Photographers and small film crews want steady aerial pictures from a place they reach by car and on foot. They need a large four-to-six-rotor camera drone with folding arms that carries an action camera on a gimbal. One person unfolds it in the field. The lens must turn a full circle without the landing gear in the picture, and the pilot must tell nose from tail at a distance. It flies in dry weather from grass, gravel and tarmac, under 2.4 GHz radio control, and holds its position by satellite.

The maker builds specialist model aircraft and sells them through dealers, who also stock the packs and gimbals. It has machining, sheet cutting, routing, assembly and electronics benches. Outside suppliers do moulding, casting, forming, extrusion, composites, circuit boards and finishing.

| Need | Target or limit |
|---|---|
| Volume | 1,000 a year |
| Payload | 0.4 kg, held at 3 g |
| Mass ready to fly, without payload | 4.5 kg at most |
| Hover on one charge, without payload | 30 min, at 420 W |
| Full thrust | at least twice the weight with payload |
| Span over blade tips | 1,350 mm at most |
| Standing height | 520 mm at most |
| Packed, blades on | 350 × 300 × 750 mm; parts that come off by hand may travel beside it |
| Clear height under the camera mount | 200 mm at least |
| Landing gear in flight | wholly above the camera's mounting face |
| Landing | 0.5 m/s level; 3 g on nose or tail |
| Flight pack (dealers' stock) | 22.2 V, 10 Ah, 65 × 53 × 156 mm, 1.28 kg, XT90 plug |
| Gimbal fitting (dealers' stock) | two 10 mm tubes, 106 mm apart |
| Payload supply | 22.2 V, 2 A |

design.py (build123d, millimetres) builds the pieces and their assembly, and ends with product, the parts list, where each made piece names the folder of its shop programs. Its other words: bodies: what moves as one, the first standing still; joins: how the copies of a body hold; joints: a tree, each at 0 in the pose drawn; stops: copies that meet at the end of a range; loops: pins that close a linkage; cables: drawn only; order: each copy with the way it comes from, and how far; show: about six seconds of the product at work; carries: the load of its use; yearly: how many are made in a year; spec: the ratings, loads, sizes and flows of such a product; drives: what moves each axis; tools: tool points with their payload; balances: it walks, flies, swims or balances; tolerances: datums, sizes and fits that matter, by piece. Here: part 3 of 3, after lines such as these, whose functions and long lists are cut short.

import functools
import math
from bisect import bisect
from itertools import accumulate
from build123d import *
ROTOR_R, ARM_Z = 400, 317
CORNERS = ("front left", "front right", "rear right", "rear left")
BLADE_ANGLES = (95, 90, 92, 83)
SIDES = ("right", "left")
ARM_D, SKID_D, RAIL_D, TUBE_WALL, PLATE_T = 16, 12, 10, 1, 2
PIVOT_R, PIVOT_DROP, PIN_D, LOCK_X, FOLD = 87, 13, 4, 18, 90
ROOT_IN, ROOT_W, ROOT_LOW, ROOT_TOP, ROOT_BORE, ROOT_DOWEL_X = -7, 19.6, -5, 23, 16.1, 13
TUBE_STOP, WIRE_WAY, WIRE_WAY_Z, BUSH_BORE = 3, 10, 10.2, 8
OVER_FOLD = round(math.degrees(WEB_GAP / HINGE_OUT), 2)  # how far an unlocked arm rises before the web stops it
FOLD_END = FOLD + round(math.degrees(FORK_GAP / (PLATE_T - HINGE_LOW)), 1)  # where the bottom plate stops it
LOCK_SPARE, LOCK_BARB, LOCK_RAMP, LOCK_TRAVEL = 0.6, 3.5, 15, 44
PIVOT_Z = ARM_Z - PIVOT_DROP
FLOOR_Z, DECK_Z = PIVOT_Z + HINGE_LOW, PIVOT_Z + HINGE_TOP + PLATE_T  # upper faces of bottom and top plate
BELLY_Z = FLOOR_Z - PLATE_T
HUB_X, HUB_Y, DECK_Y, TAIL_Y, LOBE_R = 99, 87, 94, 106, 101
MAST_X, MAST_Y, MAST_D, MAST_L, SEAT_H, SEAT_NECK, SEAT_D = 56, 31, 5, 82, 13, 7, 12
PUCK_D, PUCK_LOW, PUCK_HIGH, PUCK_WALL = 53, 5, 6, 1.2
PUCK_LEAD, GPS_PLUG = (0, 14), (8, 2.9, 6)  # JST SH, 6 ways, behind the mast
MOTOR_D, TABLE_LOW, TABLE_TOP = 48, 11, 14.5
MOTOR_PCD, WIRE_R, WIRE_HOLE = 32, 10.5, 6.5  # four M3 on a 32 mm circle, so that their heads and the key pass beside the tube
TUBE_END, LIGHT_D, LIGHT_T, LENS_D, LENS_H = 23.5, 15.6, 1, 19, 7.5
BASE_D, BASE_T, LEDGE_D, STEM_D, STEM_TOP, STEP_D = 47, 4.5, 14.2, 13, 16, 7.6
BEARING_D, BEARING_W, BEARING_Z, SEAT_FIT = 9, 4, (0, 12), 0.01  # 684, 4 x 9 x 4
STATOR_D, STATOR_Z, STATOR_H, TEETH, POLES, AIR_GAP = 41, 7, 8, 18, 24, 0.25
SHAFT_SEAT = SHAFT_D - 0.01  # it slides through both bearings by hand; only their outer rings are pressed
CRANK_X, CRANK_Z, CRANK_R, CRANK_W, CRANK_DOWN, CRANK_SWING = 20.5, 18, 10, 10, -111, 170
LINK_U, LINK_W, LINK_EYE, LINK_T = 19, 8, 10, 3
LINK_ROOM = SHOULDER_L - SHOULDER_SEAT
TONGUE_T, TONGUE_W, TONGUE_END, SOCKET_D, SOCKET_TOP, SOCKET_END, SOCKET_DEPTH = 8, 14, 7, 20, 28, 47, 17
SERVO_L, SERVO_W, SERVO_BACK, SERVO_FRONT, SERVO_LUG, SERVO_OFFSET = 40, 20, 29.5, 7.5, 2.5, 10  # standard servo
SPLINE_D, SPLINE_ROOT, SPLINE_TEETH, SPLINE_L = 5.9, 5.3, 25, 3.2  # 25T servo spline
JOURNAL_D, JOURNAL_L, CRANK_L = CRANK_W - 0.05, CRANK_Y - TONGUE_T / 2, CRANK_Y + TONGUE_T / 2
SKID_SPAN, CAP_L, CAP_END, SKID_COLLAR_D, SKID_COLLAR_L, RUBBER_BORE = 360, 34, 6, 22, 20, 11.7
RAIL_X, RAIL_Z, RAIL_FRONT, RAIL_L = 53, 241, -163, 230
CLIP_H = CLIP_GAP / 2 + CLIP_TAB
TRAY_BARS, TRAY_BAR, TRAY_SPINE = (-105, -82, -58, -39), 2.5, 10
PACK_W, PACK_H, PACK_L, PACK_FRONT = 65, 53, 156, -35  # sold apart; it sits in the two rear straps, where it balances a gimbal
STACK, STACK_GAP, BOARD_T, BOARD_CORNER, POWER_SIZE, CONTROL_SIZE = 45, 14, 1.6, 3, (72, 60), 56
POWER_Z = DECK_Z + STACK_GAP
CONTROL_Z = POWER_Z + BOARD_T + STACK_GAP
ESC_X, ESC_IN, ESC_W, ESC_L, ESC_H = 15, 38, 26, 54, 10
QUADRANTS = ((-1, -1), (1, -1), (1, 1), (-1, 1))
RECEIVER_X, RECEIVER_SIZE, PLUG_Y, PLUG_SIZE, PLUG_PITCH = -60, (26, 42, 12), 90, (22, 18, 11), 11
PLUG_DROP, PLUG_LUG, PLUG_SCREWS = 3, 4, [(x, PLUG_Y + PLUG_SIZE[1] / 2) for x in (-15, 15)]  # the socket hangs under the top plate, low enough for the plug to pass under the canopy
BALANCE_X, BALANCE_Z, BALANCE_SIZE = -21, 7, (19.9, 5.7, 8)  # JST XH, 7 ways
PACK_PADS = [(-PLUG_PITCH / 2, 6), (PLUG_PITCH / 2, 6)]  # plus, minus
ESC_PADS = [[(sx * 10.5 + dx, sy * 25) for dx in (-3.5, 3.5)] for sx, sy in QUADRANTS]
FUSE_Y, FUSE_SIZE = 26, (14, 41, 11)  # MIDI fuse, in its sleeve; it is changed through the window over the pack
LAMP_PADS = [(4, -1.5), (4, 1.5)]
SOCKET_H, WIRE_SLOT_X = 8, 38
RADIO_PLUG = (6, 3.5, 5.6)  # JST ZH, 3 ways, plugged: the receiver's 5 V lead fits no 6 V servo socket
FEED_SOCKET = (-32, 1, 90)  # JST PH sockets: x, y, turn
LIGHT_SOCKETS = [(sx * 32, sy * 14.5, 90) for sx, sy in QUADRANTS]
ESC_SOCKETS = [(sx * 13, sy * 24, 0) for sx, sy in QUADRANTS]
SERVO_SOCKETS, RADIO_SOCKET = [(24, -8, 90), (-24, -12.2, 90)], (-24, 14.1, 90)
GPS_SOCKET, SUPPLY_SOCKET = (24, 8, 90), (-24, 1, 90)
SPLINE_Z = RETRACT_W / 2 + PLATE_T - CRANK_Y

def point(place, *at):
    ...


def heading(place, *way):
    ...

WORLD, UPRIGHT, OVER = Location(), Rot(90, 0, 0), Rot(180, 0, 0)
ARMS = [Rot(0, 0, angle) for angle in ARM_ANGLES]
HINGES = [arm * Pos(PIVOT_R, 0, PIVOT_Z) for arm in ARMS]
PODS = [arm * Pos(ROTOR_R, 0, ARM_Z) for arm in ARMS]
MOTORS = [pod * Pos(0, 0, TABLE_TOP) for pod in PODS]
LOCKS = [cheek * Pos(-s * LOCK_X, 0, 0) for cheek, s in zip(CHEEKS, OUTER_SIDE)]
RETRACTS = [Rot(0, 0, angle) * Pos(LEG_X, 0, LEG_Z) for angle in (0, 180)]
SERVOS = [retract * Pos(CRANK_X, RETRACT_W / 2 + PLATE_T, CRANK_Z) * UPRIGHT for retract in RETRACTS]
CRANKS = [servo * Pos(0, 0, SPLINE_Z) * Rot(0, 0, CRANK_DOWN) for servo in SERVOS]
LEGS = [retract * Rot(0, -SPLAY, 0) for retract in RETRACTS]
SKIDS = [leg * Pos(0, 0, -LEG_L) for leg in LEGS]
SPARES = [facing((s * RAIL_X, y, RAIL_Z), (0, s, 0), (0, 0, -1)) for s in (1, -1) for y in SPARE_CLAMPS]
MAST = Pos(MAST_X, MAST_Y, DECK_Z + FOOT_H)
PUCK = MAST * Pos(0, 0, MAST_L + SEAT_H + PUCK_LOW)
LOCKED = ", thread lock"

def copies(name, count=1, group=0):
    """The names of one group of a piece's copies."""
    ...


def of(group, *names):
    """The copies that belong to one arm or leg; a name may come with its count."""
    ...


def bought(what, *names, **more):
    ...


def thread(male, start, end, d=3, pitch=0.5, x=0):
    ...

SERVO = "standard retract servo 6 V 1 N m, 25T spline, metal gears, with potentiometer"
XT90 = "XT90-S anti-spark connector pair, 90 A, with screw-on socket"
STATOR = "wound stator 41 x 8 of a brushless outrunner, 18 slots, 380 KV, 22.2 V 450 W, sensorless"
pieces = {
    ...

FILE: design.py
    **bought("vibration damper M3, 7 x 14, stud and socket", "Damper", finish="black rubber", grams=2, threads=[thread(True, 0, -6), thread(False, STACK_GAP, STACK_GAP - 6)]),
    **bought(STATOR, "Stator", material="electrical steel M270-35A", finish="steel", grams=38), **bought(STATOR, "Winding", material="copper", finish="copper", grams=32),
    **bought("neodymium magnet ring 45 x 41.5 x 8, 24 poles", "Rotor magnets", finish="nickel", grams=12),
    **bought(SERVO, "Servo case", finish="black plastic", grams=52), **bought(SERVO, "Servo output", finish="brass", grams=2, threads=[thread(False, SPLINE_Z + SPLINE_L, SPLINE_Z + SPLINE_L - 7)]),
    **bought("brushless speed controller 60 A, 6S, 22.2 V, with 3.5 mm bullet sockets", "Speed controller", finish="#27408b plastic", grams=45),
    **bought("2.4 GHz radio receiver, 10 channels, 5 V 0.3 W", "Receiver", finish="dark grey plastic", grams=14),
    **bought("GPS receiver and compass module with patch antenna, 5 V 0.3 W", "GPS module", finish="green paint", grams=18),
    # A flight pack has no cut-off, which would drop the aircraft: the fuse, the flight controller's low-voltage guard and the balance charger protect it
    **bought("lithium polymer flight battery 6S 22.2 V 10 Ah, with 7-pin balance lead", "Battery", finish="black plastic", grams=1280),
    **bought("MIDI fuse 100 A 32 V, in line, sleeved", "Main fuse", finish="black plastic", grams=10),
    **bought(XT90, "Power socket", finish="yellow plastic", grams=12, threads=[thread(False, 0, -PLUG_LUG, x=x) for x, _ in PLUG_SCREWS]), **bought(XT90, "Battery plug", finish="yellow plastic", grams=8),
    **bought("JST PH socket and plug, 7 ways, 2 A", "Seven-way socket", finish="white plastic", grams=0.8), **bought("JST SH socket and plug, 6 ways, 1 A", "GPS plug", finish="black plastic", grams=0.3),
    **bought("JST PH socket and plug, 2 ways, 2 A", "Light socket", finish="white plastic", grams=0.3), **bought("JST ZH socket and plug, 3 ways, 1 A", "Radio socket", finish="white plastic", grams=0.2),
    **bought("JST PH socket and plug, 3 ways, 2 A", "Signal socket", finish="white plastic", grams=0.4), **bought("JST PH socket and plug, 6 ways, 2 A", "Six-way socket", finish="white plastic", grams=0.7),
    **bought("JST XH socket, 2 ways, 3 A", "Payload socket", finish="white plastic", grams=0.4), **bought("board fuse 3 A 32 V, in its holder", "Payload fuse", finish="black plastic", grams=0.3),
    **bought("hook-and-loop battery strap 20 mm", "Front strap", "Battery strap", material="fabric", finish="black fabric", grams=6),
}

PROPELLERS, LENSES = ["Propeller CCW-1", "Propeller CW-1", "Propeller CCW-2", "Propeller CW-2"], copies("Green lens", 2) + copies("Red lens", 2)
bodies, joins, joints, stops, loops, drives = {"hub": ["Bottom plate-1"]}, [], [], [], [], []
for k, corner in enumerate(CORNERS):
    arm, rotor, lock, fold = f"arm {corner}", f"rotor {corner}", f"lock {corner}", f"fold {corner}"
    bodies[arm] = [LENSES[k], *of(k, "Arm root", "Root dowel", "Arm tube", "Motor mount", ("Mount pinch screw" + LOCKED, 2), "Mount dowel", "Light board", "Motor base", "Cable grommet", "Wire bush",
                                  ("Motor screw" + LOCKED, 4), "Stator", "Winding", ("Bearing outer ring", 2))]
    bodies[rotor] = [PROPELLERS[k], *of(k, "Motor shaft", ("Bearing inner ring", 2), "Shaft shim", "Shaft clip", "Bell", "Flux ring", "Rotor magnets", "Hub plate", ("Hub screw" + LOCKED, 2))]
    bodies[lock] = of(k, "Lock pin", "Pin knob")
    joins += [[*of(k, a, b), how] for a, b, how in (("Arm tube", "Arm root", "glue"), ("Arm tube", "Motor mount", "clamp"), ("Root dowel", "Arm root", "press"), ("Mount dowel", "Motor mount", "press"), ("Stator", "Motor base", "glue"),
                                                    ("Motor shaft", "Bell", "press"), ("Flux ring", "Bell", "glue"), ("Rotor magnets", "Flux ring", "glue"), ("Pin knob", "Lock pin", "glue"),
                                                    ("Cable grommet", "Arm root", "press"), ("Wire bush", "Motor base", "press"))]
    joins += [[LENSES[k], *of(k, "Arm tube"), "glue"], [*of(k, "Speed controller"), "Top plate-1", "glue"]] + [[bearing, *of(k, "Motor base"), "press"] for bearing in copies("Bearing outer ring", 2, k)]
    joints += [{"name": lock, "type": "slide", "on": "hub", "moves": lock, "at": point(LOCKS[k], 0, 0, 0), "axis": heading(LOCKS[k], 0, 0, 1), "range": [0, LOCK_TRAVEL], "comes_out": True, "holds_by": of(k, "Latch", "Lock pin")},
               {"name": fold, "type": "hinge", "on": "hub", "moves": arm, "at": point(HINGES[k], 0, 0, 0), "axis": heading(HINGES[k], 0, 1, 0), "range": [-OVER_FOLD, FOLD_END], "lifted": True,
                "after": {lock: LOCK_TRAVEL, rotor: 180 - BLADE_ANGLES[k], **{f"retract {side}": CRANK_SWING for side in SIDES}}, "holds_by": of(k, "Lock pin", "Arm root")},
               {"name": rotor, "type": "hinge", "on": arm, "moves": rotor, "at": point(MOTORS[k], 0, 0, 0), "axis": [0, 0, 1]}]
    stops += [{"joint": fold, "at": -OVER_FOLD, "between": of(k, "Arm root", "Hinge bracket")}, {"joint": fold, "at": FOLD_END, "between": [*of(k, "Arm root"), "Bottom plate-1"]}]
    drives.append({"joint": rotor, "by": of(k, "Stator", "Rotor magnets"), "rated": 0.4, "peak": 0.7, "speed": 6500 * 6})
for k, side in enumerate(SIDES):
    leg, crank_body, link_body, axis = f"leg {side}", f"crank {side}", f"link {side}", heading(RETRACTS[k], 0, -1, 0)
    bodies[crank_body], bodies[link_body] = of(k, "Crank", "Servo output", "Crank screw" + LOCKED, "Crank pin" + LOCKED), of(k, "Link")
    bodies[leg] = of(k, "Leg holder", "Pivot sleeve", "Link pin" + LOCKED, "Thumb screw", "Holder key", "Leg tube", "Tee", "Tee key", "Tee screw", "Tee nut", "Skid tube", ("Skid collar", 2), ("Skid cap", 2))
    joins += [[*of(k, a, b), how] for a, b, how in (("Pivot sleeve", "Leg holder", "press"), ("Leg tube", "Leg holder", "clamp"), ("Leg tube", "Tee", "clamp"), ("Skid tube", "Tee", "glue"),
                                                    ("Holder key", "Leg holder", "press"), ("Tee key", "Tee", "press"))]
    joins += [[rubber, *of(k, "Skid tube"), "press"] for rubber in of(k, ("Skid collar", 2), ("Skid cap", 2))] + [[grip, *of(k, "Rail"), "press"] for grip in copies("Grommet", 2, k)]
    joins += [[pin, *of(k, "Retract block"), "press"] for pin in copies("Cheek dowel", 4, k)]
    joins += [[clip, *of(k, "Rail"), "clamp"] for clip in copies("Rail clamp", 2, k) + [f"Rail clamp-{5 + 3 * k + n}" for n in range(3)]]
    joints += [{"name": f"retract {side}", "type": "hinge", "on": "hub", "moves": crank_body, "at": point(CRANKS[k], 0, 0, 0), "axis": axis, "range": [0, CRANK_SWING], "lifted": True},
               {"name": link_body, "type": "hinge", "on": crank_body, "moves": link_body, "at": point(CRANKS[k], CRANK_R, 0, CRANK_L), "axis": axis},
               {"name": leg, "type": "hinge", "on": "hub", "moves": leg, "at": point(LEGS[k], 0, 0, 0), "axis": axis}]
    loops.append({"between": [link_body, leg], "at": point(LEGS[k], 0, -(TONGUE_T + LINK_ROOM) / 2, -LINK_U), "axis": axis})
    stops.append({"joint": f"retract {side}", "at": 0, "between": of(k, "Crank", "Retract block")})
    drives.append({"joint": f"retract {side}", "by": of(k, "Servo case", "Servo output"), "rated": 0.5, "peak": 1, "speed": 45})
POWER_SOCKETS, CONTROL_SOCKETS = ["Seven-way socket-1", *copies("Light socket", 4), "Payload socket-1", "Payload fuse-1"], ["Seven-way socket-2", "Six-way socket-1", "Radio socket-1", *copies("Signal socket", 6)]
joins += [["Receiver-1", "Top plate-1", "glue"], ["Main fuse-1", "Top plate-1", "glue"], ["Mast-1", "Mast foot-1", "glue"], ["Foot dowel-1", "Mast foot-1", "press"],
          ["Puck base-1", "Puck seat-1", "glue"], ["GPS module-1", "Puck base-1", "glue"], ["Puck cover-1", "Puck base-1", "glue"], ["GPS plug-1", "GPS module-1", "solder"],
          *[[socket, "Power board-1", "solder"] for socket in POWER_SOCKETS], *[[socket, "Flight controller-1", "solder"] for socket in CONTROL_SOCKETS],
          *[[band, "Battery-1", "tie"] for band in copies("Battery strap", 2)], ["Front strap-1", "Bottom plate-1", "rests"]]


# ---- Order of assembly
def put(names, place=WORLD, way=(0, 0, 1), travel=30):
    return {"put": names if isinstance(names, list) else [names], "from": heading(place, *way), "travel": travel}


def group(name, first, *steps):
    return {"group": name, "steps": [{"put": first}, *steps]}


BELOW, LEFT, RIGHT, AHEAD, BEHIND = (0, 0, -1), (-1, 0, 0), (1, 0, 0), (0, -1, 0), (0, 1, 0)
order = []
for k, corner in enumerate(CORNERS):
    pod, (low, high) = PODS[k], zip(copies("Bearing outer ring", 2, k), copies("Bearing inner ring", 2, k))
    order += [group(f"bell {corner}", of(k, "Bell"), put(of(k, "Motor shaft"), way=BELOW), put(of(k, "Flux ring"), way=BELOW), put(of(k, "Rotor magnets"), way=BELOW)),
              group(f"motor {corner}", of(k, "Motor base"), put(list(low), way=BELOW), put(list(high)), put(of(k, "Stator", "Winding")), put(of(k, "Wire bush"), way=BELOW), put(f"@bell {corner}", travel=40),
                    put(of(k, "Shaft shim"), way=BELOW), put(of(k, "Shaft clip"), pod, AHEAD)),
              # The mount is fast on the tube before the motor's leads are drawn in through both slots
              group(f"boom {corner}", of(k, "Arm tube"), put(of(k, "Arm root"), pod, LEFT, 40), put(of(k, "Cable grommet"), pod, LEFT), put(of(k, "Root dowel"), pod, BEHIND), put(of(k, "Motor mount"), pod, RIGHT, 60),
                    put(of(k, "Mount dowel", ("Mount pinch screw" + LOCKED, 2)), pod, BEHIND, 40), put(f"@motor {corner}"), put(of(k, ("Motor screw" + LOCKED, 4)), way=BELOW, travel=45),
                    put(of(k, "Light board"), pod, RIGHT), put(LENSES[k], pod, RIGHT))]

for k, side in enumerate(SIDES):
    place, skid = RETRACTS[k], SKIDS[k]
    order += [group(f"servo {side}", of(k, "Servo cheek"), put(of(k, "Servo case", "Servo output"), place, BEHIND), put(of(k, ("Nut plate", 2)), place, AHEAD), put(of(k, ("Servo screw" + LOCKED, 4)), place, BEHIND, 45)),
              group(f"holder {side}", of(k, "Leg holder"), put(of(k, "Pivot sleeve", "Holder key"), place, BEHIND, 45)),
              group(f"gear {side}", of(k, "Retract block"), put(copies("Cheek dowel", 2, 2 * k), place, BEHIND), put(copies("Cheek dowel", 2, 2 * k + 1), place, AHEAD),
                    put(of(k, "Crank"), place, AHEAD, 40), put(f"@servo {side}", place, BEHIND), put(copies("Cheek screw" + LOCKED, 2, 2 * k), place, BEHIND, 40),
                    put(of(k, "Crank screw" + LOCKED), place, AHEAD, 40), put(f"@holder {side}", place, AHEAD, 50), put(of(k, "Link"), place, AHEAD), put(of(k, "Crank pin" + LOCKED, "Link pin" + LOCKED), place, AHEAD),
                    put(of(k, "Plain cheek"), place, AHEAD), put(of(k, "Leg pivot pin"), place, AHEAD, 55), put(copies("Cheek screw" + LOCKED, 2, 2 * k + 1), place, AHEAD), put(of(k, "Leg pivot clip"), place, BELOW)),
              group(f"skid {side}", of(k, "Tee"), put(of(k, "Skid tube"), skid, AHEAD, 220),
                    *[put(rubber, skid, way, travel) for name, travel in (("Skid collar", 170), ("Skid cap", 40)) for rubber, way in zip(copies(name, 2, k), (BEHIND, AHEAD))],
                    put(of(k, "Leg tube"), skid, travel=45), put(of(k, "Tee key"), skid, AHEAD, 45), put(of(k, "Tee screw"), skid, AHEAD), put(of(k, "Tee nut"), skid, BEHIND))]
order += [group(f"hanger {k + 1}", of(k, "Hanger"), put(of(k, "Grommet"), way=AHEAD)) for k in range(4)]
order += [
    group("power stack", ["Power board-1"], put(POWER_SOCKETS)), group("controller", ["Flight controller-1"], put(CONTROL_SOCKETS)),
    group("mast", ["Mast foot-1"], put("Foot dowel-1", way=BELOW), put("Mast-1"), put(copies("Mast screw" + LOCKED), way=RIGHT)),
    # The deck carries the whole power harness. Its leads are soldered from above before dampers and flight controller go on, and all that leaves it has a plug
    group("deck", ["Top plate-1"], put(copies("Board spacer", 4) + copies("Front post", 2) + copies("Rear post", 2) + ["Deck grommet-1"]), put("@mast"),
          put(copies("Spacer screw" + LOCKED, 4) + copies("Post screw" + LOCKED, 4) + copies("Foot screw" + LOCKED), way=BELOW), put(["Power socket-1", "Battery plug-1", "Main fuse-1"], way=BELOW),
          put(copies("Socket screw" + LOCKED, 2)), put(copies("Speed controller", 4) + ["Receiver-1"], travel=70),
          put("@power stack", travel=60), put(copies("Damper", 4), travel=60), put("@controller", travel=50), put(copies("Board screw" + LOCKED, 4), travel=45)),
    group("module", ["GPS module-1"], put("GPS plug-1", way=BELOW)), group("puck", ["Puck base-1"], put("@module"), put("Puck cover-1"), put("Puck seat-1", way=BELOW)),
    {"put": ["Bottom plate-1"]}, put(copies("Hinge bracket", 4) + copies("Standoff", 2)), put(copies("Bottom plate screw" + LOCKED, 24), way=BELOW),
    *[put(f"@gear {side}", way=BELOW) for side in SIDES], *[put(f"@hanger {k + 1}", way=BELOW, travel=80) for k in range(4)], put(copies("Block screw" + LOCKED, 8) + copies("Hanger screw" + LOCKED, 8), travel=45)]
for k, corner in enumerate(CORNERS):
    order += [put(f"@boom {corner}", HINGES[k], RIGHT, 45), put(of(k, "Arm pivot pin"), LOCKS[k], BELOW, 40), put(of(k, "Arm pivot clip"), LOCKS[k], BEHIND, 35), put(of(k, "Latch"), LOCKS[k], BELOW, 10),
              put(of(k, "Latch screw" + LOCKED), LOCKS[k], BELOW, 15), group(f"lock {corner}", of(k, "Lock pin"), put(of(k, "Pin knob"), LOCKS[k])), put(f"@lock {corner}", LOCKS[k], travel=45)]
order += [
    put("@deck", travel=40), put(copies("Top plate screw" + LOCKED, 24), travel=75),
    put(copies("Rail", 2), way=AHEAD, travel=RAIL_L + 10), *[put([f"Rail clamp-{n}" for n in pair], way=AHEAD, travel=140) for pair in ((2, 4), (1, 3), (7, 10), (6, 9), (5, 8))],
    put("Tray-1", way=BELOW), put(copies("Tray screw", 4), travel=15), put(copies("Tray nut", 4), way=BELOW),
    *[put(of(k, name), place, way, 15) for k, place in enumerate(SPARES) for name, way in (("Clamp screw", BEHIND), ("Clamp nut", AHEAD))],
    *[step for k, side in enumerate(SIDES) for step in (put(f"@skid {side}", LEGS[k], BELOW), put(of(k, "Thumb screw"), LEGS[k], AHEAD, 15))],
    put("Battery-1", way=BEHIND, travel=PACK_L), {"put": copies("Battery strap", 2) + ["Front strap-1"], "in_place": "threaded"},
    # The GPS lead is plugged into the flight controller now; its upper plug comes through the canopy beside the mast, and goes into the puck last
    put("Canopy-1", travel=130), put(copies("Canopy screw, nylon patch", 4)), put("@puck"), put(copies("Seat screw" + LOCKED), way=RIGHT), put(PROPELLERS), put(copies("Hub plate", 4)), put(copies("Hub screw" + LOCKED, 8))]


# Rails: 22.2 V from the battery through the XT90-S plug (the hard stop) and a 100 A fuse to the power board, and from there to each 60 A speed controller:
#        22.2 V, 2 A, behind its own fuse, at the power board's free socket: gimbal, camera and video transmitter, which are sold apart with their leads.
#        5 V, 3 A, from the power board's first converter, behind its own fuse: flight controller, receiver, GPS and compass. 3.3 V, 0.3 A, from the flight controller's regulator: processor, gyroscope, barometer.
#        5 V, 0.5 A, from a regulator of its own on the 6 V rail, so that a short in an arm leaves the avionics alive: four lights. The flight controller flashes them for armed, GPS fix, fault and low battery.
#        6 V, 3 A, from the second converter, behind its own fuse, through the flight controller's sockets: both retract servos.
# The power board measures the pack's current for the flight controller, which limits the throttle to 80 A by it.
# Each motor: three phase wires from its speed controller through hinge and tube; it needs no encoder and has no brake. Each light: a pair with a plug. Each speed controller: a pulse lead from the flight controller.
# Each servo: a three-wire lead; its potentiometer is inside. Receiver: one pulse train, which also arms and stops the motors. GPS and compass: a six-wire lead down the mast, with a plug at each end and an I2C bus of its own.
# Plugs that fit each other's sockets have one pin-out: speed controllers and servos are JST PH of 3 ways (pulse, 6 V or nothing, ground); every other lead of the flight controller has a series or pin count of its own.
# The flight controller has a free socket for the gimbal's tilt and shutter, and a serial port for set-up and telemetry. The payload's leads go down the deck's slot and the bottom plate's front window to the tray.
def cable(d, colour, through, beside=(0, 0, 0)):
    """A wire along points (body, place, direction); beside sets it off that line, and turns with the line."""
    beside, last, points = Vector(beside), None, []
    for body, at, way in through:
        way = Vector(way).normalized()
        if last is not None and last.cross(way).length > 1e-6:
            beside = beside.rotate(Axis((0, 0, 0), last.cross(way)), last.get_angle(way))
        points.append([body, [round(v, 2) for v in Vector(at) + beside], [round(v, 4) for v in way]])
        last = way
    return {"d": d, "finish": f"{colour} rubber", "through": points}


def ribbon(colours, through, across):
    """Thin cores side by side; across is the way from one to the next at the start."""
    return [cable(CORE_D, colour, through, Vector(across) * CORE_D * (k - (len(colours) - 1) / 2)) for k, colour in enumerate(colours)]


def in_hub(*points, sx=1, sy=1):
    """Points (x, y, z, direction) of the hub, mirrored into a quadrant."""
    return [("hub", (sx * x, sy * y, z), (sx * way[0], sy * way[1], way[2])) for x, y, z, way in points]


ABOVE, LEAD_Z, SOCKET_TOP_Z = (0, 0, 1), DECK_Z + ESC_H / 2, CONTROL_Z + BOARD_T + SOCKET_H
FUSE_Z, PHASE_Z, LAMP_Z = DECK_Z - PLATE_T - FUSE_SIZE[2] / 2, PIVOT_Z + WIRE_WAY_Z + 1, PIVOT_Z + WIRE_WAY_Z - 2.6
PLUG_Z = DECK_Z - PLATE_T - PLUG_DROP - PLUG_SIZE[2] / 2
CORE_D, SERVO_CORES = 1, ("black", "red", "white")
cables = []
for k, ((sx, sy), corner) in enumerate(zip(QUADRANTS, CORNERS)):
    on_boom = lambda r, z, way=RIGHT, body=f"arm {corner}": (body, point(ARMS[k], r, 0, z), heading(ARMS[k], *way))
    end, plug = ESC_IN + ESC_L, ESC_SOCKETS[2]
    phases = [*in_hub((ESC_X, end, LEAD_Z, BEHIND), (ESC_X + 8, end + 8, LEAD_Z, RIGHT), (ESC_X + 16, end + 8, LEAD_Z - 8, BELOW), (ESC_X + 16, end, LEAD_Z - 16, AHEAD),
                      (ESC_X - 3, 46, PHASE_Z, AHEAD), (23, 33, PHASE_Z, RIGHT), sx=sx, sy=sy),
              on_boom(PIVOT_R + ROOT_IN, PHASE_Z), on_boom(ROTOR_R - WIRE_R - 9, PHASE_Z), on_boom(ROTOR_R - WIRE_R, PHASE_Z + 9, ABOVE), on_boom(ROTOR_R - WIRE_R, ARM_Z + TABLE_TOP + STATOR_Z - 1.2, ABOVE)]
    cables += [cable(2.4, colour, phases, Vector(1.45, 0, 0).rotate(Axis.Y, turn)) for colour, turn in (("red", 90), ("black", 210), ("yellow", 330))]
    for colour, pin, (low, aside), esc_pad in zip(("red", "black"), (-1, 1), LAMP_PADS, ESC_PADS[k]):
        in_tube = lambda r, z=LAMP_Z: (f"arm {corner}", point(ARMS[k], r, aside, z), heading(ARMS[k], *RIGHT))
        x, y, top, sag = LIGHT_SOCKETS[2][0], LIGHT_SOCKETS[2][1] + sy * pin, POWER_Z + BOARD_T + SOCKET_H, FLOOR_Z + 7 + pin
        slack = in_hub((x, y, top, ABOVE), (x + 4.2, y, top + 4.2, RIGHT), (x + 8.4, y, top, BELOW), (x + 8.4, y, sag + 9, BELOW), (x - 1, y, sag, LEFT), (x - 10, y + 9, sag, BEHIND), sx=sx, sy=sy)
        cables.append(cable(1.2, colour, [*slack, in_tube(PIVOT_R + ROOT_IN - 25), in_tube(PIVOT_R + ROOT_IN), in_tube(ROTOR_R), in_tube(ROTOR_R + TUBE_END, ARM_Z - low)]))
        cables.append(cable(3, colour, in_hub((esc_pad[0], sy * ESC_IN, DECK_Z + 3, (0, -sy, 0)), (*esc_pad, POWER_Z, ABOVE))))
    cables += ribbon(("black", "white"), in_hub((22, ESC_IN, LEAD_Z + 2, AHEAD), (22, 33, POWER_Z - 2, ABOVE), (22, 33, SOCKET_TOP_Z, ABOVE), (17.5, 28.5, SOCKET_TOP_Z + 6.4, (-1, -1, 0)), (*plug[:2], SOCKET_TOP_Z, BELOW), sx=sx, sy=sy), RIGHT)
rear, low = PACK_FRONT + PACK_L, BELLY_Z - PACK_H / 2
for colour, (x, y) in zip(("red", "black"), PACK_PADS):
    riser = [(x, FUSE_Y, FUSE_Z, AHEAD), (x, y + 16, FUSE_Z, AHEAD), (x, y, FUSE_Z + 16, ABOVE), (x, y, POWER_Z, ABOVE)]
    runs = [[(x, PLUG_Y, PLUG_Z, AHEAD), (x, FUSE_Y + FUSE_SIZE[1], FUSE_Z, AHEAD)], riser] if colour == "red" else [[(x, PLUG_Y, PLUG_Z, AHEAD), *riser]]
    cables += [cable(5, colour, in_hub(*run)) for run in [[(x, rear, low, BEHIND), (x, rear + 28, (low + PLUG_Z) / 2, ABOVE), (x, PLUG_Y + 2 * PLUG_SIZE[1], PLUG_Z, AHEAD)], *runs]]
for s, (x, y, _) in zip((1, -1), SERVO_SOCKETS):
    out_x, out_y, out_z = point(SERVOS[0], SERVO_L / 2 - SERVO_OFFSET + 1.5, 0, 4 - SERVO_BACK)
    loop = in_hub((out_x, out_y, out_z, RIGHT), (out_x + 9, out_y, out_z - 8, BELOW), (out_x, out_y + 2, out_z - 16, LEFT), (78, out_y + 2, out_z - 17, LEFT), (71, out_y - 6, out_z - 17, AHEAD), (76, out_y - 15, out_z - 17, RIGHT),
                  (92, 32, out_z - 17, RIGHT), (HUB_X + 2.5, 32, out_z - 6, ABOVE), (HUB_X + 3, 26, BELLY_Z - 7, (0, -1, 1.2)), (HUB_X + 3, 12, FLOOR_Z + 3, (0, -1, 0.6)), (HUB_X - 6, 2, FLOOR_Z + 10, LEFT), sx=s, sy=s)
    cables += ribbon(SERVO_CORES, loop + in_hub((52, y, ARM_Z - 2, LEFT), (40, y, DECK_Z - 4, ABOVE), (40, y, SOCKET_TOP_Z, ABOVE), (32, y, SOCKET_TOP_Z + 8, LEFT), (abs(x), y, SOCKET_TOP_Z, BELOW), sx=s), BEHIND)
gps_lead = [("hub", point(PUCK, *PUCK_LEAD, PUCK_WALL - PUCK_LOW - GPS_PLUG[2]), BELOW), ("hub", point(MAST, -4.5, 0, MAST_L - 14), BELOW), ("hub", point(MAST, -4.5, 0, 33), BELOW),
            *in_hub((38, 19.5, SOCKET_TOP_Z + 8, (-28, -23, 0)), (*GPS_SOCKET[:2], SOCKET_TOP_Z, BELOW))]
cables += [
    *ribbon(("red", *["black"] * 6), in_hub((BALANCE_X, rear, low + 12, BEHIND), (BALANCE_X, rear + 7, low + 5, BELOW), (BALANCE_X, rear + BALANCE_SIZE[1] / 2, BELLY_Z - PACK_H + BALANCE_Z + BALANCE_SIZE[2], BELOW)), RIGHT),
    *ribbon(("red", "red", "black", "black", "orange", "yellow", "white"), in_hub((*FEED_SOCKET[:2], POWER_Z + BOARD_T + SOCKET_H, ABOVE), (*FEED_SOCKET[:2], SOCKET_TOP_Z, ABOVE), (-28, SUPPLY_SOCKET[1], SOCKET_TOP_Z + 4, RIGHT), (*SUPPLY_SOCKET[:2], SOCKET_TOP_Z, BELOW)), BEHIND),
    *ribbon(SERVO_CORES[::-1], in_hub((RECEIVER_X + 6, 14, DECK_Z + RECEIVER_SIZE[2], ABOVE), (-44, 14, SOCKET_TOP_Z - 2, (0.3, 0, 1)), (-32, 14, SOCKET_TOP_Z + 8, RIGHT), (*RADIO_SOCKET[:2], CONTROL_Z + BOARD_T + RADIO_PLUG[2], BELOW)), BEHIND),
    *[cable(0.8, "black", gps_lead, Vector(0.82, 0, 0).rotate(Axis.Z, 60 * k)) for k in range(6)]]

spin = lambda turns: {f"rotor {corner}": turns * 360 * (-1) ** k for k, corner in enumerate(CORNERS)}
each = lambda joint, value: {f"{joint} {corner}": value for corner in CORNERS}
gear = lambda angle: {f"retract {side}": angle for side in SIDES}
product = {
    "name": "QR X800 camera quadcopter drone with folding arms and retracting legs", "yearly": 1000, "pieces": pieces, "bodies": bodies, "joins": joins, "joints": joints, "stops": stops, "loops": loops, "drives": drives,
    "cables": cables, "order": order, "balances": True,
    "tools": [{"on": "Tray-1", "at": [0, TRAY_BARS[2], RAIL_Z - CLIP_H - PLATE_T], "payload_kg": 0.4}],
    "show": [{"move": each("lock", LOCK_TRAVEL), "seconds": 0.4}, {"move": each("fold", 55), "seconds": 0.9}, {"move": each("fold", 0), "seconds": 0.9}, {"move": each("lock", 0), "seconds": 0.4}, {"light": True, "seconds": 0.2},
             {"move": spin(1), "seconds": 0.7}, {"move": {**spin(4), **gear(CRANK_SWING)}, "seconds": 1.5, "steady": True}, {"move": {**spin(7), **gear(0)}, "seconds": 1.5, "steady": True}, {"move": spin(8), "seconds": 0.7}],
    "carries": [{"on": ["Tray-1"], "newtons": 12}],  # gimbal and camera at 3 g
    "tolerances": {"Motor shaft": {"features": [{"at": [SHAFT_SEAT / 2, 0, STEM_TOP / 2], "size": "js5"}]},
                   "Motor base": {"features": [{"at": [(BEARING_D - SEAT_FIT) / 2, 0, z + BEARING_W / 2], "size": "JS6"} for z in BEARING_Z]}},
    "spec": {"size": [None, None, 460], "grams": 3900, "volts": 22.2, "watts": 420, "run_hours": 0.5,
             "work": [{"drive": "retract right", "by": "motor", "out": "leg right", "travel": 55, "newtons": 300, "rated": 500}],
             "loads": [{"on": "Motor base-1", "newtons": 29, "way": [0, 0, 1]}, {"joint": "fold front left", "newton_metres": 12},  # the thrust at top speed; the hinge's proof load
                       {"on": "Skid tube-1", "newtons": 110, "way": [0, 0, 1], "at": point(SKIDS[0], 0, 0, 0)},  # one leg's share of a touchdown at 0.5 m/s
                       {"on": "Skid tube-2", "newtons": 57, "way": [0, 0, 1], "at": point(SKIDS[1], 0, (SKID_SPAN - CAP_L) / 2, 0)}]},  # a landing at 3 g on the skids' ends
}
